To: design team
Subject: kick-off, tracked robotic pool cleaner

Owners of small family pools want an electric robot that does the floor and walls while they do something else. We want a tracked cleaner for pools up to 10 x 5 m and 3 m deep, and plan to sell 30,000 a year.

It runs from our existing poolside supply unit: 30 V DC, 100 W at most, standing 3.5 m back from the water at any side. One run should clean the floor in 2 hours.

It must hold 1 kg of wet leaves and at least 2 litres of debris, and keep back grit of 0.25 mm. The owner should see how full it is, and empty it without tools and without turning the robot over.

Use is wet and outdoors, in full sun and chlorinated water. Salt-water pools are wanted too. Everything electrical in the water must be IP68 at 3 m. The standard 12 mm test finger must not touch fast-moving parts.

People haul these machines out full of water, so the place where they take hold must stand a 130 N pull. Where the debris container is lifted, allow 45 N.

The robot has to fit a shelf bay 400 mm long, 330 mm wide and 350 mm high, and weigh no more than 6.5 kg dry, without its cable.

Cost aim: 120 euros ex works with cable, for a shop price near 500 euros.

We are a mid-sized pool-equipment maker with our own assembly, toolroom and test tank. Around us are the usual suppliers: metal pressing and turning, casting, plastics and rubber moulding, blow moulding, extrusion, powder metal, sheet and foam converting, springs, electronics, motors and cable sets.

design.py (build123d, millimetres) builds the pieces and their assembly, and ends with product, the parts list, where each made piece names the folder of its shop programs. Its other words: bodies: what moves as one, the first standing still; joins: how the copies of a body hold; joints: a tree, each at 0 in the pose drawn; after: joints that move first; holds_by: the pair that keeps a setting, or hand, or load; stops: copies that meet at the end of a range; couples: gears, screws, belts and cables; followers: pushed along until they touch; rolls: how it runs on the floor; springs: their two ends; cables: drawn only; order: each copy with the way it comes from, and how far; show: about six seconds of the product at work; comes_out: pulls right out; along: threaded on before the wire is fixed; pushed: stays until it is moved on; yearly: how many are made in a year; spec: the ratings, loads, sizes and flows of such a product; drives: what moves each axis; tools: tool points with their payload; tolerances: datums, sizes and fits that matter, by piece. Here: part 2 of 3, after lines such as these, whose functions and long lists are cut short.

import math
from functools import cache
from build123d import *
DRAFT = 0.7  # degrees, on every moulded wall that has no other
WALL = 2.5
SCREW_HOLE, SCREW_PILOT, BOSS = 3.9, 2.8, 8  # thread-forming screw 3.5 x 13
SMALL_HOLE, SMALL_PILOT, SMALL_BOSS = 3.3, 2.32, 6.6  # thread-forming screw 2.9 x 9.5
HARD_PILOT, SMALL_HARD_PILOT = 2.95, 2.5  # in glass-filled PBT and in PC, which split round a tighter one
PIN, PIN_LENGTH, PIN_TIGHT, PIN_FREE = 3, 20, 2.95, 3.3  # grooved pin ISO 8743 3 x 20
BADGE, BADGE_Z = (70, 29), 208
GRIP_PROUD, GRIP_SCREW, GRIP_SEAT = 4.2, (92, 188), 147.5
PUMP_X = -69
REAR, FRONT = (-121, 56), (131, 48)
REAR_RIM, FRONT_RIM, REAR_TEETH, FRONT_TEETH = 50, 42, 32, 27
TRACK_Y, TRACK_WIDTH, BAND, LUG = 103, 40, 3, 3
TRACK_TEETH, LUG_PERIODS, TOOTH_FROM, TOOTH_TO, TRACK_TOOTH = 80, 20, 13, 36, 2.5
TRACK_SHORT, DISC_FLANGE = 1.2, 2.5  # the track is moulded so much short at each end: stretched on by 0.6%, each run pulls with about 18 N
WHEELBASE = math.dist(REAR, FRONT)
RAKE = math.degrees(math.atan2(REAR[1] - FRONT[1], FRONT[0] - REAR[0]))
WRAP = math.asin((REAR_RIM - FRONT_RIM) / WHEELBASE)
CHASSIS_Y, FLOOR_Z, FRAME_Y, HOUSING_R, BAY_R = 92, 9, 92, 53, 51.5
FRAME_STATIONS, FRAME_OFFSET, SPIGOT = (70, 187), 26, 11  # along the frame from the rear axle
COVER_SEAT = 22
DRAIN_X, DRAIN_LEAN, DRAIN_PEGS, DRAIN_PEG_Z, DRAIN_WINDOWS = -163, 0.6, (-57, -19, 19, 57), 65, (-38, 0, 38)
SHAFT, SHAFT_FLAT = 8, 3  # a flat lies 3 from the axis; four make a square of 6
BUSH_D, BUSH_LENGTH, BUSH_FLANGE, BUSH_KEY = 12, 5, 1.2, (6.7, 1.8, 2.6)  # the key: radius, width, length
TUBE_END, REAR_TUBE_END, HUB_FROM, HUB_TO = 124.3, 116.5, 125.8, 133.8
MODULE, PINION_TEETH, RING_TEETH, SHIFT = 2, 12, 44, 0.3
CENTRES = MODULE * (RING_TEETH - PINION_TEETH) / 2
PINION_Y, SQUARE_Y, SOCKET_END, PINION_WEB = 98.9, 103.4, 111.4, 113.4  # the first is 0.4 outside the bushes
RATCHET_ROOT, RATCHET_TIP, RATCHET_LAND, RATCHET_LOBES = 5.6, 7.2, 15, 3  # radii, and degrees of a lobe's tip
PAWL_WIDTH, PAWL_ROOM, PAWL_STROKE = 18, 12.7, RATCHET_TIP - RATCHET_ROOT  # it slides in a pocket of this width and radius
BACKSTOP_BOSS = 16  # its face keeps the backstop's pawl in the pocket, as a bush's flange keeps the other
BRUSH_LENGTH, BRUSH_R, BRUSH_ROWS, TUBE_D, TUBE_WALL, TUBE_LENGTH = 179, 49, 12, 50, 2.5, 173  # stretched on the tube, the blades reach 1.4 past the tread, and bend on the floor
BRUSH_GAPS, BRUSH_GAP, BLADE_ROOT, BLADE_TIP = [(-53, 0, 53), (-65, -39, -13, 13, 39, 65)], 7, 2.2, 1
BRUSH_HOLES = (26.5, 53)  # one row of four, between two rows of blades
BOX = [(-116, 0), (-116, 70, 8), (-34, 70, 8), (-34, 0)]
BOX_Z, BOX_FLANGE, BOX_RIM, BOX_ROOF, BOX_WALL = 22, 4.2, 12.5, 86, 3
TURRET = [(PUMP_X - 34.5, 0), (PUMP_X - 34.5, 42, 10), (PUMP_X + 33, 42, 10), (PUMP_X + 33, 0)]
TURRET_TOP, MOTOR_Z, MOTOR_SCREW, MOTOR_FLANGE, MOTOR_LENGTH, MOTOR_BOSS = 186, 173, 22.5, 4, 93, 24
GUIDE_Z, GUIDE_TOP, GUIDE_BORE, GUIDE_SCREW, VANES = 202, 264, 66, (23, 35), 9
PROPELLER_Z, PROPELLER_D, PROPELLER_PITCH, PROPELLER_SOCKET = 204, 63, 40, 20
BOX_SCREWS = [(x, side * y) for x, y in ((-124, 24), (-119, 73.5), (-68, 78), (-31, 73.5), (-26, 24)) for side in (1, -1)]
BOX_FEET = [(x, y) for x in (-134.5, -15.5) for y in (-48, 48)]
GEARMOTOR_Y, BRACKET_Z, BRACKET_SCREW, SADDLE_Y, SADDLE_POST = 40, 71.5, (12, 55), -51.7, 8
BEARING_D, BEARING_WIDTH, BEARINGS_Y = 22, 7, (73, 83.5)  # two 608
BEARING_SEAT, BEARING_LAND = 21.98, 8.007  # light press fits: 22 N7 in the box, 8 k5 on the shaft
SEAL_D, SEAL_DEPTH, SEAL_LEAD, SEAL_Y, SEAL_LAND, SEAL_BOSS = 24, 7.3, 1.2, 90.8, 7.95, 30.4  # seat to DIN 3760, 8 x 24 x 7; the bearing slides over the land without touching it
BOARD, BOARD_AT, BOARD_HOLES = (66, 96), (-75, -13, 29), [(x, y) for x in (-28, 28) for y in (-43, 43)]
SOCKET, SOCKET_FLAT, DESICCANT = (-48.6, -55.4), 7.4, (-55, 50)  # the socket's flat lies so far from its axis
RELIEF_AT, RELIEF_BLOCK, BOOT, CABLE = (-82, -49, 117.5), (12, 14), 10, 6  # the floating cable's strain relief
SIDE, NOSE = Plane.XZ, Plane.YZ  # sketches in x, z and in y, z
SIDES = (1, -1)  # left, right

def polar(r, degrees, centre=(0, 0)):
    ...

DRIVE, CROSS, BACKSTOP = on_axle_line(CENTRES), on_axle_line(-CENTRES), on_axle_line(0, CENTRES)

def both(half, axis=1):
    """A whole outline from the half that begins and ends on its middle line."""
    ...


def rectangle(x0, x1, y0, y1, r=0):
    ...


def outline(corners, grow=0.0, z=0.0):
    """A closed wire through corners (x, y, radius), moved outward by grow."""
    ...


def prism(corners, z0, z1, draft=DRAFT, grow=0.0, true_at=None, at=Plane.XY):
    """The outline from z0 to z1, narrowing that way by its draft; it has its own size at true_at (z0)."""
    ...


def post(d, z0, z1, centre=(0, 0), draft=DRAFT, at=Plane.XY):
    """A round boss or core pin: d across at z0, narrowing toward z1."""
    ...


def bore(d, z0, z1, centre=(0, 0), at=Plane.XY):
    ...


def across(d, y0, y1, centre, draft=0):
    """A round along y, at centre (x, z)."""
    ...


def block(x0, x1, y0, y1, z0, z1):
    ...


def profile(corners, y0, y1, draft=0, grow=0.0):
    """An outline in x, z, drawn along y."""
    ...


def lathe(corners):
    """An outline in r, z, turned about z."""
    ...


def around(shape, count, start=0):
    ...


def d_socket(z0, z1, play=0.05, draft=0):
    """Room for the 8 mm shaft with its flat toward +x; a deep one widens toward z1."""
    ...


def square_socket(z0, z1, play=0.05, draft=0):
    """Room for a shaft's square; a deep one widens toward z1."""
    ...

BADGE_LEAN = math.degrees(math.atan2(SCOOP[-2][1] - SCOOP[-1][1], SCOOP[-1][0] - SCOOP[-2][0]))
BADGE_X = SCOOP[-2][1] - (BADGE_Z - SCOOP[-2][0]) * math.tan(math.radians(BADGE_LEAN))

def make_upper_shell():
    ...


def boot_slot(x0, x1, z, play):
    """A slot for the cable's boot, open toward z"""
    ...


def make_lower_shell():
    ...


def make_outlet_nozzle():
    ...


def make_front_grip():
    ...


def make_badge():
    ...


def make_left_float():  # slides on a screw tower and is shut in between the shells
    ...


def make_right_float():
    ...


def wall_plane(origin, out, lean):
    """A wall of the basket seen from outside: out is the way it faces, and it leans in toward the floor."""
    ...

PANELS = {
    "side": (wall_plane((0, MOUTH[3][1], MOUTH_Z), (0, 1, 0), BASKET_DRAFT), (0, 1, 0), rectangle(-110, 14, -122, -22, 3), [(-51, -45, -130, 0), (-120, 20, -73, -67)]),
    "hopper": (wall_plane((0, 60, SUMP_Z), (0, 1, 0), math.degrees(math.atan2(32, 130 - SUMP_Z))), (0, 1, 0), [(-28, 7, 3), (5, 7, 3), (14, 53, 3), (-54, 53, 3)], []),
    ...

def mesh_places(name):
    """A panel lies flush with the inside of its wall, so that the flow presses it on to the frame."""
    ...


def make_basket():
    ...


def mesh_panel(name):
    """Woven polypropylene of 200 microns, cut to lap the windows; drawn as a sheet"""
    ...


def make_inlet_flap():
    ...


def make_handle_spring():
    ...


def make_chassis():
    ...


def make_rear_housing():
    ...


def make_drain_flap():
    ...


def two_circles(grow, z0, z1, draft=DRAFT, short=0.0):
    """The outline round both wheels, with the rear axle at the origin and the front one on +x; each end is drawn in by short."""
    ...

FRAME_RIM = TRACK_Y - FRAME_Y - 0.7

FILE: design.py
@cache
def make_side_frame():
    """The same on both sides; z points outward from the chassis."""
    axles, tubes = [(0, 0), (WHEELBASE, 0)], (REAR_TUBE_END - FRAME_Y, TUBE_END - FRAME_Y)
    cross, drive, backstop, seat = (-CENTRES, 0), (CENTRES, 0), (0, CENTRES), BUSH_LENGTH + 0.3
    sockets = [(x, side * FRAME_OFFSET) for x in FRAME_STATIONS for side in (1, -1)]
    ribs = [prism(rectangle(x - 0.9, x + 0.9, -w, w if x else 0), 1, FRAME_RIM - 1) for x, w in ((0, 50.5), (70, 48.3), (128.5, 46.4), (187, 44.6), (WHEELBASE, 42.5))]
    ribs += [prism(rectangle(CENTRES + 19, WHEELBASE + 42.5, -0.9, 0.9), 1, FRAME_RIM - 1), prism(rectangle(-0.8, 0.8, 0, 50.5), 1, seat)]
    ribs += [prism(rectangle(0, 50.5, -0.9, 0.9), 1, FRAME_RIM - 1).rotate(Axis.Z, a) for a in (50, 130, -50, -130)]
    for (x, _), top, angles in zip(axles, (20, 27), ((50, 130, -50, -90, -130), (0, 90, 180, -90))):
        gusset = prism(rectangle(6.5, 40, -0.9, 0.9), 1, top) & profile([(0, 2), (34, 2), (34, FRAME_RIM - 2), (7, top - 0.5), (0, top - 0.5)], -2, 2)
        ribs += [Pos(x, 0) * gusset.rotate(Axis.Z, a) for a in angles]
    keyway = lambda p, z, way: Pos(p) * block(5, BUSH_KEY[0] + 0.2, -BUSH_KEY[1] / 2 - 0.15, BUSH_KEY[1] / 2 + 0.15, z, z + way * (BUSH_KEY[2] + 0.3))
    with BuildPart() as frame:
        add(two_circles(2, 0, FRAME_RIM))
        add(two_circles(0, FRAME_RIM, WALL), mode=Mode.SUBTRACT)
        add(ribs + [post(17.2, 1, tube, p) for p, tube in zip(axles, tubes)] + [post(17, 1, seat, cross), post(BACKSTOP_BOSS, 1, seat + BUSH_FLANGE, backstop)])
        add([post(13.6, 1, SPIGOT + WALL, p) for p in sockets] + [post(BOSS, 1, COVER_SEAT, (x, 0)) for x in FRAME_STATIONS])
        for p, tube in zip(axles, tubes):
            add([bore(BUSH_D, 0, BUSH_LENGTH + 0.5, p), bore(BUSH_D, tube, tube - BUSH_LENGTH - 0.5, p), post(BUSH_D - 0.4, 0, tube, p), keyway(p, 0, 1), keyway(p, tube, -1)], mode=Mode.SUBTRACT)
        add([bore(BUSH_D, 0, 10, cross), keyway(cross, seat, -1), bore(SEAL_BOSS + 0.6, 0, 10, drive), Pos(backstop) * square_socket(0, 10)], mode=Mode.SUBTRACT)
        add([post(BOSS + 1.5, 0, SPIGOT + 0.1, p) + bore(SCREW_HOLE, 0, 20, p) for p in sockets], mode=Mode.SUBTRACT)
        add([s for x in FRAME_STATIONS for s in (post(SMALL_PILOT, COVER_SEAT, COVER_SEAT - 10, (x, 0)), post(4.4, 0, COVER_SEAT - 12, (x, 0)))], mode=Mode.SUBTRACT)
    return frame.part


COVER_Z, COVER_ARC = FRAME_Y + COVER_SEAT - TRACK_Y, 1.6  # the arcs round the wheels stand so far proud


@cache
def side_cover():
    """As on the right side: x along the frame, y up, z outward."""
    def plate(grow, z0, z1, draft):
        ends = [post(2 * (r + 3 - grow), z0, z1, (x, 0), -draft) for x, r in ((0, REAR_RIM), (WHEELBASE, FRONT_RIM))]
        return (two_circles(grow - 0.6, z0, z1, draft) & prism(rectangle(21 - grow, WHEELBASE - 19 + grow, -60, 60), z0, z1, draft)) - ends
    def dent(grow):
        arc = Edge.make_three_point_arc((-88, 0, 0), (0, 9 + grow, 0), (88, 0, 0))
        return Location((128.5, -21, TRACK_WIDTH + 5.6)) * Solid.revolve(Face(Wire([arc, Edge.make_line(arc @ 1, arc @ 0)])), 360, Axis.X).rotate(Axis.X, 90)
    def face(depth):
        """What lies under the cover's face, which rises in an arc round each wheel."""
        z = TRACK_WIDTH - depth
        return block(0, WHEELBASE, -60, 60, 20, z) + [Pos(x, 0) * lathe([(0, z - 1), (r + 15.5, z - 1), (r + 9, z + COVER_ARC, 4), (0, z + COVER_ARC)]) for x, r in ((0, REAR_RIM), (WHEELBASE, FRONT_RIM))]
    with BuildPart() as cover:
        add([plate(0, TRACK_WIDTH - 2.2, TRACK_WIDTH - 1, 0), plate(0, TRACK_WIDTH - 1, TRACK_WIDTH + 2, 25) & face(0), plate(-3, TRACK_WIDTH - 2, 28, DRAFT)])
        add((plate(-5, 28, TRACK_WIDTH, DRAFT) & face(2.2)) - dent(2.2), mode=Mode.SUBTRACT)
        add([post(10.4, COVER_Z, TRACK_WIDTH - 1, (x, 0), -DRAFT) for x in FRAME_STATIONS])
        add([dent(0), *(post(6.2, COVER_Z + 2.2, TRACK_WIDTH, (x, 0), -DRAFT) + bore(SMALL_HOLE, 0, 20, (x, 0)) for x in FRAME_STATIONS)], mode=Mode.SUBTRACT)
    return cover.part


def make_right_side_cover():
    return side_cover()


def make_left_side_cover():
    with BuildPart() as cover:
        add(mirror(side_cover(), Plane.XZ, mode=Mode.PRIVATE))
    return cover.part


def involute(teeth, tip, root, thickness, start=0.0):
    """A face with involute teeth of 20 degrees; thickness is measured on the pitch circle."""
    pitch = MODULE * teeth / 2
    base, roll = pitch * math.cos(math.radians(20)), lambda a: math.tan(a) - a
    half = lambda r: math.degrees(thickness / 2 / pitch + roll(math.radians(20)) - roll(math.acos(min(base / r, 1))))
    low, edges = max(base, root), []
    radii = [low + (tip - low) * f for f in (0, 0.15, 0.5, 1)]
    for k in range(teeth):
        a = start + 360 * k / teeth
        rise, fall = ([polar(r, a + side * half(r)) for r in radii] for side in (-1, 1))
        foot, heel, following = polar(root, a - half(low)), polar(root, a + half(low)), polar(root, a + 360 / teeth - half(low))
        edges += [Edge.make_spline([Vector(p) for p in rise]), Edge.make_line(rise[-1], fall[-1]), Edge.make_spline([Vector(p) for p in fall[::-1]]), Edge.make_line(heel, following)]
        edges += [Edge.make_line(foot, rise[0]), Edge.make_line(fall[0], heel)] if root < base else []
    return Face(Wire(edges))


TOOTH = MODULE * (math.pi / 2 + 2 * SHIFT * math.tan(math.radians(20)))
BACKLASH, GEAR_FROM, GEAR_TO = 0.4, 3, 11
FRONT_WEB, REAR_WEB, HUB_Z = HUB_FROM - TRACK_Y, REAR_TUBE_END + BUSH_FLANGE + 0.3 - TRACK_Y, HUB_TO - TRACK_Y
GROOVES_FROM = TOOTH_FROM - 0.5


def wheel(rim, teeth, web, hub):
    """Rim with the track's grooves, pierced web, ribs and hub; the web's back lies at z = web at the rim and at z = hub in the middle."""
    deep = TRACK_TOOTH + 0.3
    ring = lambda r, turn, z: outline([polar(r - drop, 360 * k / teeth + side * (math.degrees(w / rim) + turn)) for k in range(teeth) for side, w, drop in ((-1, 2.6, 0), (-1, 1.6, deep), (1, 1.6, deep), (1, 2.6, 0))], z=z)
    dish = lambda r, lift: [(r, web + lift), (r - 3, hub + lift)] if hub > web else []
    outside = lathe([(0, TRACK_WIDTH), (rim - 4.4, TRACK_WIDTH), (rim - 4.8, web + WALL), *dish(rim - 7.8, WALL), (7.5, hub + WALL), (7.3, HUB_Z), (0, HUB_Z)])
    with BuildPart() as body:
        add(Solid.make_loft([ring(rim, 0, GROOVES_FROM), ring(rim - 0.3, 0.4, TRACK_WIDTH)], ruled=True))
        add(post(2 * rim, GROOVES_FROM, 0.3))
        add(outside - around(prism(rectangle(6, rim - 3.8, -0.9, 0.9), web, FRONT_WEB + 6), 4, 45), mode=Mode.SUBTRACT)
        add(lathe([(0, 0), (rim - 4, 0), (rim - 4.3, web), *dish(rim - 9, 0), (0, hub)]), mode=Mode.SUBTRACT)
        add(around(bore(rim - 28, web - 1, hub + 4, ((rim + 2) / 2, 0)), 4), mode=Mode.SUBTRACT)
        add([post(SHAFT + 0.06, FRONT_WEB, hub - 1, draft=-0.55), square_socket(FRONT_WEB - 1, HUB_Z + 1)], mode=Mode.SUBTRACT)
    return body.part


@cache
def make_front_wheel():
    return wheel(FRONT_RIM, FRONT_TEETH, FRONT_WEB, FRONT_WEB)


@cache
def make_rear_wheel():
    """Its hub reaches in over the axle's round, toward the mesh of the ring gear"""
    with BuildPart() as body:
        add(wheel(REAR_RIM, REAR_TEETH, GEAR_TO, REAR_WEB))
        add(bore(2 * REAR_RIM - 2, GEAR_FROM, GEAR_TO))
        add(Solid.extrude(Pos(0, 0, GEAR_FROM) * involute(RING_TEETH, 47.1, 42.9, TOOTH + BACKLASH / 2), (0, 0, GEAR_TO - GEAR_FROM)), mode=Mode.SUBTRACT)
        add(post(2 * REAR_RIM - 5, 0, GEAR_FROM, draft=4), mode=Mode.SUBTRACT)
    return body.part


CAP_SEAT = HUB_Z + WALL


def wheel_disc(rim, hole):
    """Its face is dished toward the screw's hole."""
    r, back, crest = rim + DISC_FLANGE, TRACK_WIDTH + 0.3, 0.7 * rim
    with BuildPart() as disc:
        with BuildSketch(Plane.XZ):
            add(Face(outline([(2.2, HUB_Z), (hole + 1.8, HUB_Z), (hole + 2, back - 0.8), (crest, back + 0.6), (rim - 6.9, back), (rim - 6.6, back - 2.8), (rim - 4.7, back - 2.8), (rim - 4.6, back), (r, back),
                              (r - 0.3, back + 1.5, 0.8), (r - 6, back + 2), (r - 6.6, back + 2.5), (crest, back + 2.9, 60), (hole, back + 1.4, 1.5), (hole - 0.4, CAP_SEAT), (2.2, CAP_SEAT)])))
        revolve(axis=Axis.Z)
    return disc.part


def make_front_wheel_disc():
    return wheel_disc(FRONT_RIM, 7)


def make_rear_wheel_disc():
    return wheel_disc(REAR_RIM, 9)


def track_path():
    """Lengths of the rear wrap, a straight run and the front wrap, on the pitch line 1 outside the rims."""
    return (REAR_RIM + 1) * (math.pi + 2 * WRAP), (WHEELBASE - 2 * TRACK_SHORT) * math.cos(WRAP), (FRONT_RIM + 1) * (math.pi - 2 * WRAP)


def on_track(share):
    """A frame on the track's inner face, z outward, y across; share 0 lies behind the rear axle."""
    rear, run, front = track_path()
    s, a = share * (rear + 2 * run + front), 90 - math.degrees(WRAP)
    side, s = (1, s) if s <= rear / 2 + run + front / 2 else (-1, rear + 2 * run + front - s)
    if s < rear / 2:
        angle = 180 - math.degrees(s / (REAR_RIM + 1))
        x, y = polar(REAR_RIM, angle, (TRACK_SHORT, 0))
    elif s < rear / 2 + run:
        angle = a
        x, y = polar(s - rear / 2, a - 90, polar(REAR_RIM, a, (TRACK_SHORT, 0)))
    else:
        angle = a - math.degrees((s - rear / 2 - run) / (FRONT_RIM + 1))
        x, y = polar(FRONT_RIM, angle, (WHEELBASE - TRACK_SHORT, 0))
    out = Vector(polar(1, side * angle))
    return Plane((x, side * y, TRACK_WIDTH / 2), Vector(0, 0, 1).cross(out), out)


@cache
def make_track():
    """As it is moulded, so its ends lie in the wheels that stretch it."""
    wishbone = both([(0, -21), (2.9, -21), (3.1, -12.5), (4.1, -5.8), (6.7, 1.8), (7.7, 8.5), (7.9, 21), (3.3, 21), (3.1, 9), (2.1, 3.4), (0, -2, 1.2)], 0)  # its flanks as facets
    lug = Solid.extrude_taper(Face(outline(wishbone, 0.4, 1)), (0, 0, BAND + LUG), 12)
    lugs = [on_track(k / (2 * LUG_PERIODS)) * lug.rotate(Axis.Z, 180 * k) for k in range(2 * LUG_PERIODS)]
    tooth = prism([(-2.1, -0.5), (2.1, -0.5), (1.1, TRACK_TOOTH), (-1.1, TRACK_TOOTH)], TOOTH_FROM - TRACK_WIDTH / 2, TOOTH_TO - TRACK_WIDTH / 2, 0, at=Plane((0, 0, 0), (1, 0, 0), (0, 1, 0)))
    tread = two_circles(BAND + LUG, 0, TRACK_WIDTH, 0, TRACK_SHORT)
    with BuildPart() as track:
        add([two_circles(BAND, 0, TRACK_WIDTH, 0, TRACK_SHORT), *lugs])
        add(tread.chamfer(1.5, None, tread.edges().filter_by(lambda e: e.bounding_box().size.Z < 1)), mode=Mode.INTERSECT)
        add(two_circles(0, -1, TRACK_WIDTH + 1, 0, TRACK_SHORT) - [on_track(k / TRACK_TEETH) * tooth for k in range(TRACK_TEETH)], mode=Mode.SUBTRACT)
    return track.part


def make_bush():  # slides in, is keyed, and lies shut in behind a hub or collar
    r, (key, width, length) = BUSH_D / 2 - 0.05, BUSH_KEY
    with BuildPart() as bush:
        with BuildSketch(Plane.XZ):
            Polygon((4.1, -BUSH_FLANGE), (8, -BUSH_FLANGE), (8, 0), (r, 0), (r, BUSH_LENGTH - 0.6), (r - 0.4, BUSH_LENGTH), (4.1, BUSH_LENGTH), align=None)
        revolve(axis=Axis.Z)
        add(block(5, key, -width / 2, width / 2, 0, length))
    return bush.part


# Shafts. Each: its steps (diameter, up to z), the flats at its two ends (from z, to z, how many) and its tapped ends; z is the distance from the middle plane
COLLAR, TAP, TAP_DRILL, TAP_DEPTH, DRILL_DEPTH, CHAMFER = 11, 4, 3.3, 10.5, 13.5, 0.5
AXLE_COLLAR, AXLE_END, STUB_END, STUB_FLAT = FRAME_Y - BUSH_FLANGE - 0.2, HUB_TO - 0.3, 75, 83
FRONT_COLLAR, JOURNAL, JOURNAL_END, COUPLING_FLAT = AXLE_COLLAR - 1.5, 5.8, 116.8, (63.5, 72)
CLIP, CLIP_GROOVE, CLIP_WIDTH, CLIP_Y = 0.7, 4, 0.75, 114.8  # E-clip DIN 6799 4
SHAFTS = {
    "front_axle": (STUB_END, [(SHAFT, FRONT_COLLAR), (COLLAR, AXLE_COLLAR), (SHAFT, AXLE_END)], [(STUB_END, STUB_FLAT, 4), (HUB_FROM, AXLE_END, 4)], (False, True)),
    "rear_axle": (AXLE_COLLAR - 6, [(COLLAR, AXLE_COLLAR), (SHAFT, AXLE_END)], [None, (HUB_FROM, AXLE_END, 4)], (False, True)),
    "output_shaft": (COUPLING_FLAT[0], [(BEARING_LAND, BEARINGS_Y[0] + BEARING_WIDTH), (COLLAR, BEARINGS_Y[1]), (BEARING_LAND, SEAL_Y), (SEAL_LAND, SOCKET_END)], [(*COUPLING_FLAT, 1), (SQUARE_Y, SOCKET_END, 4)], (False, True)),
    "cross_shaft": (-JOURNAL_END, [(JOURNAL, -SQUARE_Y), (SHAFT, SOCKET_END)], [(-SQUARE_Y, -PINION_Y, 4), (SQUARE_Y, SOCKET_END, 4)], (False, True)),
    "backstop_pin": (-JOURNAL_END, [(JOURNAL, -SQUARE_Y), (SHAFT, 10 - FRAME_Y)], [(-SQUARE_Y, -FRAME_Y, 4), None], (False, False)),
}
CLIP_GROOVES = dict.fromkeys(("cross_shaft", "backstop_pin"), -CLIP_Y - CLIP_WIDTH)


def shaft(name):
    start, steps, flats, tapped = SHAFTS[name]
    end, corners, z = steps[-1][1], [], start
    for d, to in steps:
        corners, z = corners + [(d / 2, z), (d / 2, to)], to
    (r0, _), (r1, _) = corners[0], corners[-1]
    with BuildPart() as bar:
        with BuildSketch(Plane.XZ):
            Polygon((0, start), (r0 - CHAMFER, start), (r0, start + CHAMFER), *corners[1:-1], (r1, end - CHAMFER), (r1 - CHAMFER, end), (0, end), align=None)
        revolve(axis=Axis.Z)
        add([cut for a, b, count in filter(None, flats) for cut in around(block(SHAFT_FLAT, 6, -2.9, 2.9, a, b), count)], mode=Mode.SUBTRACT)
        if name in CLIP_GROOVES:
            add(lathe(rectangle(CLIP_GROOVE / 2, SHAFT, CLIP_GROOVES[name], CLIP_GROOVES[name] + CLIP_WIDTH)), mode=Mode.SUBTRACT)
        for z, way, has in zip((start, end), (1, -1), tapped):
            if has:
                add(lathe([(0, z), (TAP / 2, z), (TAP / 2, z + way * TAP_DEPTH), (TAP_DRILL / 2, z + way * TAP_DEPTH), (TAP_DRILL / 2, z + way * DRILL_DEPTH), (0, z + way * (DRILL_DEPTH + 0.6))]), mode=Mode.SUBTRACT)
    return bar.part


def make_front_axle():
    return shaft("front_axle")


def make_rear_axle():
    return shaft("rear_axle")


def make_output_shaft():
    return shaft("output_shaft")


def make_cross_shaft():
    return shaft("cross_shaft")


def make_backstop_pin():
    return shaft("backstop_pin")


TEETH_FROM, TEETH_TO, PINION_TIP = PINION_WEB - (GEAR_TO - GEAR_FROM), PINION_WEB, MODULE * (PINION_TEETH / 2 + 1 + SHIFT)


def pinion_wheel(hub):
    """Teeth, and a ribbed pocket round a hub of this diameter; z is the distance from the middle plane."""
    floor = TEETH_FROM + 1.4
    with BuildPart() as gear:
        with BuildSketch(Plane.XY.offset(TEETH_FROM)):
            add(involute(PINION_TEETH, PINION_TIP, MODULE * (PINION_TEETH / 2 - 1.25 + SHIFT), TOOTH - BACKLASH / 2))
        extrude(amount=TEETH_TO - TEETH_FROM)
        add(post(16.4, TEETH_TO, floor) - [post(hub, floor, TEETH_TO), *around(prism(rectangle(0, 9, -0.8, 0.8), floor, TEETH_TO), 4, 45)], mode=Mode.SUBTRACT)
    return gear.part


def make_drive_pinion():
    with BuildPart() as gear:
        add([pinion_wheel(12), post(12.6, TEETH_FROM, PINION_Y)])
        add([post(SHAFT + 0.06, SQUARE_Y, PINION_Y, draft=-DRAFT), square_socket(SOCKET_END, SQUARE_Y, 0.02, 0.55), bore(4.3, SOCKET_END, PINION_WEB)], mode=Mode.SUBTRACT)
    return gear.part


# Steering. Two like ratchets mesh with the right rear wheel. The one on the cross shaft drives it forward and runs free in reverse;
# the one on the backstop pin runs free forward and holds it in reverse. So forward is straight, and in reverse the left track alone
# swings the robot round the held right one, always the same way: 40 degrees a second, for as long as the controller likes.
# The pawl needs no spring: as a lobe lifts one of its two teeth, the other is pushed into a gap.
PAWL_FLOOR = SQUARE_Y + 0.2


def make_ratchet_wheel():
    """Seen from outside the robot, its lobes drive clockwise."""
    back = RATCHET_LAND + math.degrees(math.acos(RATCHET_ROOT / RATCHET_TIP))
    with BuildPart() as wheel:
        with BuildSketch(Plane.XY.offset(PINION_Y)):
            Circle(RATCHET_ROOT)
            with PolarLocations(0, RATCHET_LOBES):
                Polygon((0, 0), (RATCHET_TIP, 0), polar(RATCHET_TIP, RATCHET_LAND), polar(RATCHET_ROOT - 0.02, back), align=None)
        extrude(amount=SQUARE_Y - PINION_Y)
        add(square_socket(PINION_Y, SQUARE_Y), mode=Mode.SUBTRACT)
    return wheel.part


def make_pawl():
    """A frame round the ratchet wheel, which slides along x."""
    swing = PAWL_STROKE / 2 + 0.1
    with BuildPart() as pawl:
        with BuildSketch(Plane.XY.offset(PINION_Y + 0.1)):
            Rectangle(2 * PAWL_ROOM, PAWL_WIDTH - 0.3)
            for side in SIDES:
                with Locations((side * swing, 0)):
                    Circle(PAWL_ROOM - 0.1, mode=Mode.INTERSECT)
            SlotCenterToCenter(2 * swing, 2 * RATCHET_TIP + 0.3, mode=Mode.SUBTRACT)
            with PolarLocations(0, 2):
                add(Face(outline(rectangle(RATCHET_ROOT + swing + 0.05, RATCHET_TIP + swing + 0.6, -6, -0.05))))  # teeth
        extrude(amount=SQUARE_Y - PINION_Y - 0.2)
    return pawl.part


def pawl_pocket(z, r, width, draft):
    """A round with two flats, from z to the pinion's inner end."""
    return post(2 * r, z, PINION_Y, draft=draft) & prism(rectangle(-20, 20, -width / 2, width / 2), z, PINION_Y, draft)


def make_ratchet_pinion():
    """It runs on a journal that spans its mesh, and carries the pawl in a pocket."""
    with BuildPart() as gear:
        add([pinion_wheel(11), pawl_pocket(TEETH_FROM, PINION_TIP + 0.1, PAWL_WIDTH + 6, DRAFT), post(9.4, TEETH_TO, CLIP_Y - 0.2, draft=2)])
        add(pawl_pocket(PAWL_FLOOR, PAWL_ROOM, PAWL_WIDTH, -DRAFT), mode=Mode.SUBTRACT)
        add([post(JOURNAL + 0.15, (PAWL_FLOOR + CLIP_Y) / 2, z, draft=-0.55) for z in (PAWL_FLOOR, CLIP_Y)], mode=Mode.SUBTRACT)
    return gear.part


@cache
def make_brush():
    """A soft sleeve, 2% under the size of its tube; its rows have four and seven blades in turn."""
    hub, half = TUBE_D / 2 + 3, BRUSH_LENGTH / 2
    with BuildPart() as brush:
        blades, holes = [], [bore(3, 20, 30, (0, side * z), NOSE).rotate(Axis.Z, 90) for side in SIDES for z in BRUSH_HOLES]
        for k in range(BRUSH_ROWS):
            gaps, turn = BRUSH_GAPS[k % 2], 360 * (k + 0.5) / BRUSH_ROWS
            for z0, z1 in zip((-half, *(g + BRUSH_GAP / 2 for g in gaps)), (*(g - BRUSH_GAP / 2 for g in gaps), half)):
                root, tip = (NOSE.offset(r) * outline(rectangle(-t / 2, t / 2, z0 + inset, z1 - inset)) for r, t, inset in ((hub - 1, BLADE_ROOT, 0.1), (BRUSH_R, BLADE_TIP, 0.5)))
                blades.append(Solid.make_loft([root, tip], ruled=True).rotate(Axis.Z, turn))
            holes += [bore(3, 20, 30, (0, g), NOSE).rotate(Axis.Z, turn) for g in gaps if k % 2]
        add([bore(2 * hub, -half, half), *blades])
        add([bore(0.98 * TUBE_D, -half, half), *holes], mode=Mode.SUBTRACT)
    return brush.part


def make_brush_tube():  # PVC pipe 50 x 2.5
    with BuildPart() as tube:
        with BuildSketch():
            Circle(TUBE_D / 2)
            Circle(TUBE_D / 2 - TUBE_WALL, mode=Mode.SUBTRACT)
        extrude(amount=TUBE_LENGTH / 2, both=True)
    return tube.part


CAP_FACE = FRONT_COLLAR - 0.3


def brush_cap(keyed):
    """z is the distance from the middle plane."""
    r, back = TUBE_D / 2 - TUBE_WALL - 0.03, TUBE_LENGTH / 2
    with BuildPart() as cap:
        with BuildSketch(Plane.XZ):
            Polygon((0, CAP_FACE), (TUBE_D / 2 - 1.6, CAP_FACE), (TUBE_D / 2 - 0.6, back + 0.6), (TUBE_D / 2 - 0.6, back), (r, back), (r - 0.12, back - 8), (r - 0.6, back - 8.6), (r - 2, back - 8.6), (r - 2.2, back), (7, back), (6.8, STUB_END), (0, STUB_END), align=None)
        revolve(axis=Axis.Z)
        add(around(prism(rectangle(6, r - 1, -0.8, 0.8), back + 1, back - 7), 6))
        add(around(bore(11, back, CAP_FACE, (14.6, 0)), 6, 30), mode=Mode.SUBTRACT)  # the tube floods and drains through these
        seat, play = STUB_FLAT - 0.2, 0.1 if keyed else 0.25
        add([post(SHAFT + play, seat, 95, draft=-DRAFT), square_socket(seat, 70, draft=DRAFT) if keyed else post(SHAFT + play, seat, 70, draft=-DRAFT)], mode=Mode.SUBTRACT)
    return cap.part


def make_brush_drive_cap():
    return brush_cap(True)


def make_brush_idle_cap():
    return brush_cap(False)


# ---------------------------------------------------------------- the sealed motor block

GROOVE, GASKET_EDGES, GASKET = (3.6, -1, 2.4), (2.9, -0.3), 3  # outer and inner edges from the box's outside; the groove's depth, the gasket's free height
GUIDE_SCREWS = [(PUMP_X + a * GUIDE_SCREW[0], b * GUIDE_SCREW[1]) for a in (1, -1) for b in (1, -1)]
MOTOR_SCREWS = [(PUMP_X + a * MOTOR_SCREW, b * MOTOR_SCREW) for a in (1, -1) for b in (1, -1)]
BRACKET_SCREWS = [(DRIVE[0] + a * BRACKET_SCREW[0], BRACKET_SCREW[1]) for a in (1, -1)]
PUMP_SEAL_Z = TURRET_TOP + 1
SADDLE_D, ANCHOR_TOP = 36.1, RELIEF_AT[2] + 7  # the saddle takes the gearmotor's can of 35.8


def seal_seat(stock=0.0):
    """Room for a shaft seal, with a lead-in of 20 degrees; its shoulder lies on z = 0."""
    r, lead = SEAL_D / 2, SEAL_LEAD * math.tan(math.radians(20))
    return lathe([(0, 0), (r - stock, 0), (r - stock / 2, SEAL_DEPTH - SEAL_LEAD), (r + lead, SEAL_DEPTH), (0, SEAL_DEPTH)])


def seal_places():
    return outward(1, DRIVE, SEAL_Y), upright((PUMP_X, 0), PUMP_SEAL_Z)


def relief_plan(play=0.0):
    (x, y, _), (a, b) = RELIEF_AT, RELIEF_BLOCK
    return rectangle(x - a / 2 - play, x + a / 2 + play, y - b / 2 - play, y + b / 2 + play, 1.5 + play)


def box_form(depth=0.0, z0=BOX_Z):
    return prism(both(BOX), z0, BOX_ROOF - depth, grow=-depth, true_at=BOX_Z) + prism(both(TURRET), BOX_ROOF - 10, TURRET_TOP - depth, 0.6, -depth, BOX_ROOF)

@cache
def make_motor_box():
    top, roof = BOX_Z + BOX_FLANGE, TURRET_TOP - BOX_WALL
    hanging = [post(BOSS, MOTOR_Z, roof + 1, p, -DRAFT) for p in MOTOR_SCREWS] + [post(BOSS, BRACKET_Z, BOX_ROOF - 1, p, -DRAFT) for p in BRACKET_SCREWS]
    pilot = post(MOTOR_BOSS + 5, MOTOR_Z + 0.5, roof + 1, (PUMP_X, 0), -DRAFT) - post(MOTOR_BOSS + 0.2, MOTOR_Z + 0.5, roof + 1, (PUMP_X, 0))  # centres the pump's shaft in its seal
    saddle = prism(rectangle(-114, DRIVE[0] + 20, SADDLE_Y - 0.9, SADDLE_Y + 0.9), DRIVE[1] + 4, BOX_ROOF - 1, -DRAFT) - across(SADDLE_D, -60, -40, DRIVE)
    with BuildPart() as box:
        add([box_form(), prism(both(BOX), BOX_Z, top, grow=BOX_RIM)])
        add([prism(rectangle(x - 8, x + 8, y - 6, y + 6, 3), BOX_Z, top) for x, y in BOX_FEET])
        add([post(BOSS - 0.4, BOX_Z + 1, BOX_Z + 13, p) for p in BOX_SCREWS] + [post(BOSS, TURRET_TOP - 1, GUIDE_Z, p) for p in GUIDE_SCREWS])
        add([post(SEAL_BOSS - 0.6, TURRET_TOP - 1, PUMP_SEAL_Z + SEAL_DEPTH, (PUMP_X, 0)), across(SEAL_BOSS, 68, SEAL_Y + SEAL_DEPTH, DRIVE, DRAFT)])
        add(prism(relief_plan(2.6), BOX_ROOF - 1, ANCHOR_TOP, 0.6, true_at=ANCHOR_TOP))  # anchors the cable
        add([prism(relief_plan(0.2), ANCHOR_TOP, BOX_ROOF, 0.6, true_at=RELIEF_AT[2] - 8), boot_slot(RELIEF_AT[0] - 12, RELIEF_AT[0], ANCHOR_TOP + 1, 0.1)], mode=Mode.SUBTRACT)
        add(box_form(BOX_WALL, BOX_Z - 1) - [*hanging, pilot, saddle], mode=Mode.SUBTRACT)
        add(prism(both(BOX), BOX_Z, BOX_Z + GROOVE[2], 0, GROOVE[0]) - prism(both(BOX), BOX_Z, BOX_Z + GROOVE[2], 0, GROOVE[1]), mode=Mode.SUBTRACT)
        add([*(place * seal_seat() for place in seal_places()), bore(18, roof - 1, 200, (PUMP_X, 0)), across(BEARING_SEAT, BEARINGS_Y[0], SEAL_Y, DRIVE), across(18.5, 60, 80, DRIVE)], mode=Mode.SUBTRACT)
        add([post(HARD_PILOT, BOX_Z, BOX_Z + 14, p) for p in BOX_SCREWS] + [bore(SCREW_HOLE, BOX_Z, top, p) for p in BOX_FEET], mode=Mode.SUBTRACT)
        add([post(HARD_PILOT, GUIDE_Z, TURRET_TOP - 0.5, p) for p in GUIDE_SCREWS] + [post(HARD_PILOT, MOTOR_Z, roof + 0.5, p) for p in MOTOR_SCREWS], mode=Mode.SUBTRACT)
        add([post(HARD_PILOT, BRACKET_Z, BRACKET_Z + 12, p) for p in BRACKET_SCREWS], mode=Mode.SUBTRACT)
        add(upright(SOCKET, BOX_ROOF) * (bore(16.2, -4, 0) - block(SOCKET_FLAT + 0.1, 9, -9, 9, -4, 0)), mode=Mode.SUBTRACT)
    return box.part


BOARD_SCREWS = [(BOARD_AT[0] + x, BOARD_AT[1] + y) for x, y in BOARD_HOLES]
BOARD_WINDOW = (DRIVE[0] - BOARD_AT[0], SADDLE_Y - BOARD_AT[1], SADDLE_POST + 1)  # x, y, diameter


def make_box_cover():
    rest = DRIVE[1] - SADDLE_D / 2
    with BuildPart() as cover:
        add(prism(both(BOX), BOX_Z, BOX_Z - BOX_WALL, 0, BOX_RIM))
        add(prism(both(BOX), BOX_Z, BOX_Z + 3, 0, -BOX_WALL - 0.3) - prism(both(BOX), BOX_Z, BOX_Z + 3, 0, -BOX_WALL - 2.1))  # pilot
        add([block(-111.5, -38.5, y - 0.9, y + 0.9, BOX_Z, BOX_Z + 3) for y in (-35, -12, 12, 36)] + [block(-75.9, -74.1, -65.5, 65.5, BOX_Z, BOX_Z + 3)])
        add([post(SMALL_BOSS, BOX_Z, BOARD_AT[2], p) for p in BOARD_SCREWS])
        add(post(SADDLE_POST, BOX_Z, rest, (DRIVE[0], SADDLE_Y)) - post(SADDLE_POST - 4, rest, BOX_Z, (DRIVE[0], SADDLE_Y)))  # keeps the gearmotor's tail in its saddle
        add([bore(SCREW_HOLE, 10, 30, p) for p in BOX_SCREWS] + [post(SMALL_HARD_PILOT, BOARD_AT[2], BOX_Z - 1.5, p) for p in BOARD_SCREWS], mode=Mode.SUBTRACT)
    return cover.part


def make_box_gasket():
    """Drawn at its free height: the cover squeezes it by a fifth."""
    with BuildPart() as gasket:
        with BuildSketch():
            add(Face(outline(both(BOX), GASKET_EDGES[0])))
            add(Face(outline(both(BOX), GASKET_EDGES[1])), mode=Mode.SUBTRACT)
        extrude(amount=GASKET)
    return gasket.part


GEARMOTOR_HOLES = [polar(14, 45 + 90 * k, DRIVE) for k in range(4)]


def make_gearmotor_bracket():
    x, z = DRIVE
    with BuildPart() as bracket:
        add(profile([(x - 19, z - 17, 6), (x + 19, z - 17, 6), (x + 19, BRACKET_Z + 1.2), (x - 19, BRACKET_Z + 1.2)], GEARMOTOR_Y, GEARMOTOR_Y + 3))
        add(prism(rectangle(x - 19, x + 19, BRACKET_Z - 3.2, BRACKET_Z + 1.2), -GEARMOTOR_Y, -61, at=SIDE))
        for side in (1, -1):
            web = prism([(GEARMOTOR_Y, z - 8), (GEARMOTOR_Y + 3, z - 8), (61, BRACKET_Z - 2), (GEARMOTOR_Y, BRACKET_Z - 2)], x - 20, x + 20, 0, at=NOSE)
            add(web & prism(rectangle(x + side * 16.6, x + side * 19, 30, 80), -GEARMOTOR_Y, -61, at=SIDE))
        add([across(22.2, 39, 44, DRIVE), *(across(3.3, 39, 44, p) for p in GEARMOTOR_HOLES), *(bore(SCREW_HOLE, 66, 73, p) for p in BRACKET_SCREWS)], mode=Mode.SUBTRACT)
        add([bore(BOSS + 0.2, BRACKET_Z, BRACKET_Z + 2, p) for p in BRACKET_SCREWS], mode=Mode.SUBTRACT)  # the box's bosses pilot it
    return bracket.part


# An Oldham coupling, which takes up 0.5 of offset between gearmotor and output shaft
COUPLING_D, COUPLING_Y, COUPLING_HUB, COUPLING_PLAY = 17.5, 58.5, 8.5, 0.2  # the disc's middle lies at COUPLING_Y
DISC_LENGTH, DISC_BORE, TONGUE, TONGUE_HEIGHT = 9.2, 9.4, 5, 3.2


def tongue(z0, z1, play=0.0):
    """Across the coupling, at 45 degrees to the shaft's flat."""
    return prism(rectangle(-10, 10, -TONGUE / 2 - play, TONGUE / 2 + play), z0, z1, -DRAFT if play else 0).rotate(Axis.Z, 45)


def make_coupling_hub():
    """Its face toward the disc lies on z = 0."""
    with BuildPart() as hub:
        add([bore(COUPLING_D, -COUPLING_HUB, 0), tongue(0, TONGUE_HEIGHT) & bore(COUPLING_D, 0, TONGUE_HEIGHT)])
        add(d_socket(-COUPLING_HUB, TONGUE_HEIGHT), mode=Mode.SUBTRACT)
    return hub.part


def make_coupling_disc():
    half = DISC_LENGTH / 2
    with BuildPart() as disc:
        add([post(COUPLING_D - 0.3, 0, z) for z in (half, -half)])
        add([post(DISC_BORE, 0, z, draft=-DRAFT) for z in (half, -half)], mode=Mode.SUBTRACT)
        add([tongue(TONGUE_HEIGHT + 0.1 - half, -half, 0.08).rotate(Axis.X, a) for a in (0, 180)], mode=Mode.SUBTRACT)
    return disc.part


def helicoid(r0, r1, a0, a1, z, thick):
    """Part of a left-hand screw surface between two radii and two angles, at height z where the angle is 0."""
    angles = [a0 + (a1 - a0) * k / 6 for k in range(7)]
    return Solid.make_loft([(SIDE * outline(rectangle(r0, r1, h := z - PROPELLER_PITCH * a / 360, h + thick))).rotate(Axis.Z, a) for a in angles])


BLADE_Z, BLADE = 9.8, 2.5


@cache
def make_propeller():
    plan = [polar(5, -60), polar(20, -46) + (14,), polar(PROPELLER_D / 2 + 4, -38) + (9,), polar(PROPELLER_D / 2 + 4, 0), polar(PROPELLER_D / 2 + 4, 38) + (9,), polar(20, 46) + (14,), polar(5, 60)]
    blade = helicoid(6.5, PROPELLER_D / 2, -52, 52, BLADE_Z, BLADE) & prism(plan, -5, 30, 0)
    with BuildPart() as propeller:
        add([post(14.6, BLADE_Z + BLADE / 2, z, draft=1) for z in (0, PROPELLER_SOCKET + WALL)] + around(blade, 3))
        add([d_socket(PROPELLER_SOCKET, 0, 0.03, DRAFT), bore(4.3, 0, 30)], mode=Mode.SUBTRACT)
    return propeller.part


VANES_FROM, GUARD_BARS = 229, [a for a in range(0, 360, 15) if a % 180 not in (60, 120)]  # the box's four posts stand in for the others
HALF_VANE_R, HALF_VANE_TOP, HALF_VANE = 19, 247, 1.8  # inner end, top and thickness; they lie deep between the vanes, and keep fingers in the nozzle from the propeller


@cache
def make_flow_guide():
    """About the pump's axis."""
    r = GUIDE_BORE / 2
    with BuildPart() as guide:
        with BuildSketch(Plane.XZ):
            add(Face(outline([(r + 2.4, GUIDE_Z), (r + 5.5, GUIDE_Z), (r + 5.5, GUIDE_Z + WALL), (r + 3.4, GUIDE_Z + WALL), (r + 2.7, GUIDE_TOP), (r + 0.4, GUIDE_TOP), (r, VANES_FROM), (r + 0.3, GUIDE_Z + 2)])))
            add(Face(outline([(6.8, VANES_FROM), (9, VANES_FROM), (8.5, 248), (2.5, GUIDE_TOP - 4), (0, GUIDE_TOP - 4), (0, GUIDE_TOP - 7), (1.2, GUIDE_TOP - 7), (6.3, 247.4)])))
        revolve(axis=Axis.Z)
        add(around(prism([(7.5, VANES_FROM), (r + 1.5, VANES_FROM), (r + 1.5, GUIDE_TOP - 1), (22, GUIDE_TOP - 1), (7.5, 247)], -3, 3, 0, at=SIDE) & prism(rectangle(0, 40, -1.1, 1.1), VANES_FROM, GUIDE_TOP), VANES))
        add(around(prism(rectangle(HALF_VANE_R, r + 1.5, -HALF_VANE / 2, HALF_VANE / 2), VANES_FROM, HALF_VANE_TOP), VANES, 180 / VANES))
        add([prism(rectangle(r + 2.5, r + 5.4, -1, 1), GUIDE_Z + 1, TURRET_TOP + 0.5).rotate(Axis.Z, a) for a in GUARD_BARS])  # gaps of 8 keep fingers from the propeller
        with BuildSketch(Plane.XY.offset(GUIDE_Z)):
            with GridLocations(2 * GUIDE_SCREW[0], 2 * GUIDE_SCREW[1], 2, 2):
                Circle(6)
                Circle(SCREW_HOLE / 2, mode=Mode.SUBTRACT)
        extrude(amount=WALL)
    return guide.part


def make_control_board():
    with BuildPart() as board:
        with BuildSketch():
            RectangleRounded(*BOARD, 3)
            with Locations(BOARD_HOLES):
                Circle(1.6, mode=Mode.SUBTRACT)
            with Locations(BOARD_WINDOW[:2]):
                Circle(BOARD_WINDOW[2] / 2, mode=Mode.SUBTRACT)
        extrude(amount=1.6)
    return board.part


# ---------------------------------------------------------------- bought parts


def pan_head(d, length, head, height, point):
    with BuildPart() as screw:
        add(lathe([(0, -length), (d / 2 - (0.4 * d if point > 1 else point), -length), (d / 2, point - length), (d / 2, 0), (head / 2, 0), (head / 2, height, height * 0.55), (0, height)]))
        add(around(block(-0.28 * head, 0.28 * head, -0.06 * head, 0.06 * head, 0.4 * height, height), 2) + around(block(-0.06 * head, 0.06 * head, -0.28 * head, 0.28 * head, 0.4 * height, height), 1), mode=Mode.SUBTRACT)
    return screw.part


def make_screw():
    return pan_head(3.5, 13, 6.6, 2.9, 2.8)


def make_small_screw():
    return pan_head(2.9, 9.5, 5.5, 2.4, 2.3)


def make_shaft_screw():
    return pan_head(4, 10, 8, 3.1, 0.45)


def make_gearmotor_screw():
    return pan_head(3, 8, 5.6, 2.4, 0.35)


def ring(inner, outer, height):
    with BuildPart() as part:
        with BuildSketch():
            Circle(outer / 2)
            Circle(inner / 2, mode=Mode.SUBTRACT)
        extrude(amount=height)
    return part.part


def make_clip():
    """Open toward +x."""
    with BuildPart() as clip:
        add(ring(CLIP_GROOVE, 9, CLIP))
        add(block(0, 7, -1.67, 1.67, 0, CLIP), mode=Mode.SUBTRACT)
    return clip.part


def make_pin():
    with BuildPart() as pin:
        add(bore(PIN, 0, PIN_LENGTH))
        chamfer(pin.edges().filter_by(GeomType.CIRCLE), 0.3)
    return pin.part


def make_shaft_seal():
    """8 x 24 x 7; its open side, with the garter spring, faces +z. It is greased, and goes over the shaft's flats on a fitting sleeve."""
    with BuildPart() as seal:
        with BuildSketch(Plane.XZ):
            Polygon((11.5, 0), (12, 0.7), (12, 6.3), (11.5, 7), (10.3, 7), (10, 6.6), (10, 2), (6.1, 2), (5.8, 2.9), (6.1, 3.9), (6.8, 4.2), (6.8, 5), (6.1, 5.3), (6.5, 6.2), (5.6, 6.6), (4, 5), (5.4, 2), (4, 0.7), (4, 0.3), (5.5, 0), align=None)
        revolve(axis=Axis.Z)
    return seal.part


PLANETARY_GEAR_MOTOR_D = 36  # gearbox diameter
PLANETARY_GEAR_MOTOR_MOTOR = 35.8  # motor diameter
PLANETARY_GEAR_MOTOR_GEAR = 39.5  # gearbox length, longer with each stage
PLANETARY_GEAR_MOTOR_CAN = 57  # motor length behind it
PLANETARY_GEAR_MOTOR_ENC = 0  # encoder's length behind the motor, without its plug; 0 without one
PLANETARY_GEAR_MOTOR_SHAFT = 8  # shaft diameter
PLANETARY_GEAR_MOTOR_FLAT = 7  # shaft thickness at the flat
PLANETARY_GEAR_MOTOR_CUT = 15  # length of the flat
PLANETARY_GEAR_MOTOR_E = 20  # shaft length from the front face
PLANETARY_GEAR_MOTOR_BOSS = 22  # centring boss diameter
PLANETARY_GEAR_MOTOR_BH = 2.5  # centring boss height
PLANETARY_GEAR_MOTOR_PCD = 28  # bolt circle
PLANETARY_GEAR_MOTOR_N = 4  # tapped holes
PLANETARY_GEAR_MOTOR_MS = 3  # thread of the holes
PLANETARY_GEAR_MOTOR_DEEP = 7  # depth of the holes


def make_planetary_gear_motor_gearbox():
    with BuildPart() as box:
        with Locations((0, 0, -PLANETARY_GEAR_MOTOR_GEAR / 2)):
            Cylinder(PLANETARY_GEAR_MOTOR_D / 2, PLANETARY_GEAR_MOTOR_GEAR)
        chamfer(box.edges(), 0.4)
        with BuildSketch(Plane.XY.offset(-PLANETARY_GEAR_MOTOR_DEEP - 1), Plane.XY.offset(2 - PLANETARY_GEAR_MOTOR_GEAR)):
            Circle(PLANETARY_GEAR_MOTOR_D / 2)
            Circle(PLANETARY_GEAR_MOTOR_D / 2 - 0.4, mode=Mode.SUBTRACT)
        extrude(amount=0.5, mode=Mode.SUBTRACT)  # joints of front cover, ring gear and motor flange
        with Locations((0, 0, PLANETARY_GEAR_MOTOR_BH / 2)):
            Cylinder(PLANETARY_GEAR_MOTOR_BOSS / 2, PLANETARY_GEAR_MOTOR_BH)
        with PolarLocations(PLANETARY_GEAR_MOTOR_PCD / 2, PLANETARY_GEAR_MOTOR_N, 45):
            Cylinder(PLANETARY_GEAR_MOTOR_MS / 2, 2 * PLANETARY_GEAR_MOTOR_DEEP, mode=Mode.SUBTRACT)
        Cylinder(PLANETARY_GEAR_MOTOR_SHAFT / 2 + 0.1, 2 * PLANETARY_GEAR_MOTOR_DEEP, mode=Mode.SUBTRACT)
    return box.part


def make_planetary_gear_motor_motor():
    end = -PLANETARY_GEAR_MOTOR_GEAR - PLANETARY_GEAR_MOTOR_CAN
    with BuildPart() as motor:
        with Locations((0, 0, end + PLANETARY_GEAR_MOTOR_CAN / 2)):
            Cylinder(PLANETARY_GEAR_MOTOR_MOTOR / 2, PLANETARY_GEAR_MOTOR_CAN)
        fillet(motor.edges().group_by(Axis.Z)[0], PLANETARY_GEAR_MOTOR_MOTOR * 0.03)
        with Locations((0, 0, end + PLANETARY_GEAR_MOTOR_CAN * 0.45)):
            Cylinder(PLANETARY_GEAR_MOTOR_MOTOR / 2 + 0.08, PLANETARY_GEAR_MOTOR_CAN * 0.6)  # flux ring rolled round the can
        if PLANETARY_GEAR_MOTOR_ENC:
            with Locations((0, 0, end - PLANETARY_GEAR_MOTOR_ENC / 2)):
                Cylinder(PLANETARY_GEAR_MOTOR_MOTOR * 0.45, PLANETARY_GEAR_MOTOR_ENC)  # encoder under its cap
            with Locations((0, -PLANETARY_GEAR_MOTOR_MOTOR * 0.2, end - PLANETARY_GEAR_MOTOR_ENC - 2)):
                Box(15, 5, 5)  # six-way plug
            with Locations((0, -PLANETARY_GEAR_MOTOR_MOTOR * 0.2, end - PLANETARY_GEAR_MOTOR_ENC - 3)):
                Box(13, 3.6, 4, mode=Mode.SUBTRACT)
        else:
            with Locations((0, 0, end - 1)):
                Cylinder(PLANETARY_GEAR_MOTOR_MOTOR * 0.16, 2)  # rear bearing
            with Locations((PLANETARY_GEAR_MOTOR_MOTOR * 0.33, 0, end - 2.5), (-PLANETARY_GEAR_MOTOR_MOTOR * 0.33, 0, end - 2.5)):
                Box(0.5, PLANETARY_GEAR_MOTOR_MOTOR * 0.09, 7)  # terminals
    return motor.part


def make_planetary_gear_motor_shaft():
    with BuildPart() as shaft:
        with Locations((0, 0, (PLANETARY_GEAR_MOTOR_E - PLANETARY_GEAR_MOTOR_DEEP) / 2)):
            Cylinder(PLANETARY_GEAR_MOTOR_SHAFT / 2, PLANETARY_GEAR_MOTOR_E + PLANETARY_GEAR_MOTOR_DEEP)
        chamfer(shaft.edges().group_by(Axis.Z)[-1], 0.4)
        with Locations((PLANETARY_GEAR_MOTOR_FLAT, 0, PLANETARY_GEAR_MOTOR_E - PLANETARY_GEAR_MOTOR_CUT / 2)):
            Box(PLANETARY_GEAR_MOTOR_SHAFT, PLANETARY_GEAR_MOTOR_SHAFT, PLANETARY_GEAR_MOTOR_CUT, mode=Mode.SUBTRACT)  # the flat
    return shaft.part


PUMP_SHAFT_END = PROPELLER_Z + PROPELLER_SOCKET - MOTOR_Z


def make_pump_motor():
    """Can, magnets, brush cap and square flange; the flange's face lies on z = 0."""
    with BuildPart() as motor:
        add([prism(rectangle(-28.5, 28.5, -28.5, 28.5, 6), 0, -MOTOR_FLANGE, 0), bore(52, -1, -MOTOR_LENGTH), bore(MOTOR_BOSS, 0, 3)])
        with Locations((21, 8, -MOTOR_LENGTH - 2), (21, -8, -MOTOR_LENGTH - 2)):
            Box(0.8, 4.8, 6)  # terminals
        with GridLocations(2 * MOTOR_SCREW, 2 * MOTOR_SCREW, 2, 2):
            Cylinder(SCREW_HOLE / 2, 10, mode=Mode.SUBTRACT)
        add([bore(SHAFT + 0.1, -MOTOR_LENGTH + 3, 3), bore(34, -14, -MOTOR_LENGTH + 12)], mode=Mode.SUBTRACT)
    return motor.part


def make_pump_rotor():
    """Shaft, wound armature and commutator."""
    with BuildPart() as rotor:
        add([bore(SHAFT, -MOTOR_LENGTH + 3.2, PUMP_SHAFT_END), bore(33, -20, -64), bore(27, -14.5, -70), bore(15, -70, -80)])
        chamfer(rotor.edges().group_by(Axis.Z)[-1], CHAMFER)
        add([block(SHAFT_FLAT, 6, -6, 6, PROPELLER_Z - MOTOR_Z, PUMP_SHAFT_END), bore(TAP, PUMP_SHAFT_END, PUMP_SHAFT_END - TAP_DEPTH)], mode=Mode.SUBTRACT)
    return rotor.part


def hexagon(flats, z0, z1):
    return prism([polar(flats / math.sqrt(3), 60 * k) for k in range(6)], z0, z1, 0)


SOCKET_LENGTH, PLUG_LENGTH, RELIEF_TOP = 15, 30, 14
SOCKET_GASKET = 1  # free; the nut squeezes it by a fifth
SOCKET_Z = BOX_ROOF - BOX_WALL - 0.8 * SOCKET_GASKET
PLUG_Z = SOCKET_Z + SOCKET_LENGTH


def make_supply_socket():
    """Three poles, keyed; its collar lies under z = 0, and its thread has a flat."""
    with BuildPart() as socket:
        add([bore(20, 0, -3), bore(16, 0, SOCKET_LENGTH) - block(SOCKET_FLAT, 9, -9, 9, 0, SOCKET_LENGTH), bore(13, -3, -7)])
        add(bore(12.5, SOCKET_LENGTH, 6) - block(5, 7, -1, 1, 6, SOCKET_LENGTH) - [bore(1.6, 6, 13, polar(3, a)) for a in (60, 180, 300)], mode=Mode.SUBTRACT)
    return socket.part


def make_cable_plug():
    """With its fluted coupling ring; the socket's mouth lies on z = 0."""
    with BuildPart() as plug:
        add(lathe([(8, -8), (10.5, -8, 0.5), (10.5, 6, 1), (7.5, 6), (7, 20, 2), (4.5, 22), (4, PLUG_LENGTH), (0, PLUG_LENGTH), (0, 0), (8, 0)]))
        add(around(bore(2.4, -8, 6, (11, 0)), 12), mode=Mode.SUBTRACT)
    return plug.part


def make_strain_relief():
    """Moulded on the floating cable: a block that lies in the anchor, and a ribbed boot toward -x."""
    (a, b), r = RELIEF_BLOCK, BOOT / 2
    ribs = [p for k in range(4) for p in ((r - 0.3 * k, 27 + 3 * k), (3.4, 27 + 3 * k), (3.4, 28.2 + 3 * k), (r - 0.3 * (k + 1), 28.2 + 3 * k))]
    with BuildPart() as relief:
        add([prism(rectangle(-a / 2, a / 2, -b / 2, b / 2, 1.5), -8, 8, 0), post(9, 8, RELIEF_TOP, draft=4)])
        add(lathe([(0, 0), (r, 0), *ribs, (r - 1.3, 40), (0, 40)]).rotate(Axis.Y, -90))
    return relief.part


def make_socket_nut():
    with BuildPart() as nut:
        add(hexagon(19, 0, -3))
        Cylinder(8, 20, mode=Mode.SUBTRACT)
    return nut.part


def make_desiccant_bag():
    with BuildPart() as bag:
        Box(24, 22, 9, align=(Align.CENTER, Align.CENTER, Align.MIN))
        fillet(bag.edges(), 2.5)
    return bag.part


# ---------------------------------------------------------------- places


def outward(side, centre, y, turn=-RAKE):
    """z points to that side, y from the middle plane; x is turned from the front toward the top."""
    return Location(Plane((centre[0], side * y, centre[1]), (math.cos(math.radians(turn)), 0, math.sin(math.radians(turn))), (0, side, 0)))


def inward(side, centre, y):
    return outward(side, centre, y) * Rot(180, 0, 0)


def upright(centre, z):
    return Location((centre[0], centre[1], z))


def hung(centre, z):
    return Location((centre[0], centre[1], z), (180, 0, 0))


def left_and_right(*points):
    return [(p[0], side * p[1], *p[2:]) for p in points for side in SIDES]


def grip_screw_place(side, x):
    return Location(Plane((x, side * GRIP_SCREW[0], GRIP_SCREW[1]), (0, 1, 0), (-1, 0, 0)))


if __name__ == "__main__":
    screw, small_screw, shaft_screw, pin, bush = make_screw(), make_small_screw(), make_shaft_screw(), make_pin(), make_bush()
    front_axle, rear_axle, pinion, seal = make_front_axle(), make_rear_axle(), make_drive_pinion(), make_shaft_seal()
    front_disc, rear_disc, motor_screw, grip_washer = make_front_wheel_disc(), make_rear_wheel_disc(), make_gearmotor_screw(), ring(4.3, 12, 1)
    clip, handle_spring, coupling_hub = make_clip(), make_handle_spring(), make_coupling_hub()
    ratchet_wheel, pawl, ratchet_pinion, ratchets = make_ratchet_wheel(), make_pawl(), make_ratchet_pinion(), [outward(-1, axle, 0) for axle in (CROSS, BACKSTOP)]
    meshes = {name: mesh_panel(name) for name in PANELS}
    pump, here = (PUMP_X, 0), Location()
    assembly = Compound(children=[
        here * make_chassis(),  # Chassis-1
        here * make_rear_housing(),  # Rear housing-1
        here * make_upper_shell(),  # Upper shell-1
        here * make_lower_shell(),  # Lower shell-1
        here * make_outlet_nozzle(),  # Outlet nozzle-1
        here * make_front_grip(),  # Front grip-1
        Location(wall_plane((BADGE_X, 0, BADGE_Z), (1, 0, 0), -BADGE_LEAN)) * make_badge(),  # Badge-1
        here * make_left_float(),  # Left float-1
        here * make_right_float(),  # Right float-1
        Location(wall_plane((DRAIN_X, 0, DRAIN_PEG_Z), (-1, 0, 0), -DRAIN_LEAN)) * make_drain_flap(),  # Drain flap-1
        upright(SOCKET, SOCKET_Z) * make_supply_socket(),  # Supply socket-1
        upright(SOCKET, SOCKET_Z) * ring(16, 20, SOCKET_GASKET),  # Socket gasket-1
        upright(SOCKET, BOX_ROOF + 3) * make_socket_nut(),  # Socket nut-1
        upright(SOCKET, PLUG_Z) * make_cable_plug(),  # Cable plug-1
        Location(RELIEF_AT) * make_strain_relief(),  # Strain relief-1
        *[outward(s, REAR, FRAME_Y) * make_side_frame() for s in SIDES],  # Side frame
        outward(1, REAR, TRACK_Y) * make_left_side_cover(),  # Left side cover-1
        outward(-1, REAR, TRACK_Y) * make_right_side_cover(),  # Right side cover-1
        *[outward(s, REAR, TRACK_Y) * make_track() for s in SIDES],  # Track
        *[outward(s, REAR, TRACK_Y) * make_rear_wheel() for s in SIDES],  # Rear wheel
        *[outward(s, FRONT, TRACK_Y) * make_front_wheel() for s in SIDES],  # Front wheel
        *[outward(s, REAR, TRACK_Y) * rear_disc for s in SIDES],  # Rear wheel disc
        *[outward(s, FRONT, TRACK_Y) * front_disc for s in SIDES],  # Front wheel disc
        *[outward(s, REAR, 0) * rear_axle for s in SIDES],  # Rear axle
        *[outward(s, FRONT, 0) * front_axle for s in SIDES],  # Front axle
        *[outward(s, axle, FRAME_Y) * bush for axle in (REAR, FRONT) for s in SIDES],  # Bush
        *[inward(s, axle, y) * bush for axle, y in ((REAR, REAR_TUBE_END), (FRONT, TUBE_END)) for s in SIDES],  # Bush
        *[inward(s, CROSS, FRAME_Y + BUSH_LENGTH + 0.3) * bush for s in SIDES],  # Bush
        outward(1, CROSS, 0) * make_cross_shaft(),  # Cross shaft-1
        *[outward(1, axle, 0) * pinion for axle in (DRIVE, CROSS)],  # Drive pinion
        outward(1, BACKSTOP, 0) * make_backstop_pin(),  # Backstop pin-1
        *[place * ratchet_wheel for place in ratchets],  # Ratchet wheel
        *[place * Pos(-PAWL_STROKE / 2, 0) * pawl for place in ratchets],  # Pawl
        *[place * ratchet_pinion for place in ratchets],  # Ratchet pinion
        *[outward(-1, axle, CLIP_Y, -90) * clip for axle in (CROSS, BACKSTOP)],  # Clip
        outward(1, FRONT, 0, 120) * make_brush(),  # Brush-1
        outward(1, FRONT, 0) * make_brush_tube(),  # Brush tube-1
        outward(1, FRONT, 0) * make_brush_drive_cap(),  # Brush drive cap-1
        outward(-1, FRONT, 0) * make_brush_idle_cap(),  # Brush idle cap-1
        here * make_motor_box(),  # Motor box-1
        here * make_box_cover(),  # Box cover-1
        upright((0, 0), BOX_Z + GROOVE[2] - GASKET) * make_box_gasket(),  # Box gasket-1
        Location(BOARD_AT) * make_control_board(),  # Control board-1
        upright(DESICCANT, BOX_Z) * make_desiccant_bag(),  # Desiccant bag-1
        here * make_gearmotor_bracket(),  # Gearmotor bracket-1
        outward(1, DRIVE, GEARMOTOR_Y, 0) * make_planetary_gear_motor_gearbox(),  # Gearbox-1
        outward(1, DRIVE, GEARMOTOR_Y, 0) * make_planetary_gear_motor_motor(),  # Gearmotor-1
        outward(1, DRIVE, GEARMOTOR_Y) * make_planetary_gear_motor_shaft(),  # Gearmotor shaft-1
        *[outward(1, DRIVE, COUPLING_Y) * Rot(a, 0, 0) * Pos(0, 0, -DISC_LENGTH / 2 - COUPLING_PLAY) * coupling_hub for a in (0, 180)],  # Coupling hub
        outward(1, DRIVE, COUPLING_Y) * make_coupling_disc(),  # Coupling disc-1
        outward(1, DRIVE, 0) * make_output_shaft(),  # Output shaft-1
        *[outward(1, DRIVE, y) * ring(SHAFT, 12.5, BEARING_WIDTH) for y in BEARINGS_Y],  # Bearing inner ring
        *[outward(1, DRIVE, y) * ring(12.7, BEARING_D, BEARING_WIDTH) for y in BEARINGS_Y],  # Bearing outer ring
        *[place * seal for place in seal_places()],  # Shaft seal
        upright(pump, MOTOR_Z) * make_pump_motor(),  # Pump motor-1
        upright(pump, MOTOR_Z) * make_pump_rotor(),  # Pump rotor-1
        upright(pump, PROPELLER_Z) * make_propeller(),  # Propeller-1
        upright(pump, 0) * make_flow_guide(),  # Flow guide-1
        here * make_basket(),  # Basket-1
        *[place * meshes["side"] for place in mesh_places("side")],  # Side mesh
        *[place * meshes["hopper"] for place in mesh_places("hopper")],  # Hopper mesh
        *[place * meshes["rear"] for place in mesh_places("rear")],  # Rear mesh
        mesh_places("ramp")[0] * meshes["ramp"],  # Ramp mesh-1
        mesh_places("front")[0] * meshes["front"],  # Front mesh-1
        here * make_inlet_flap(),  # Inlet flap-1
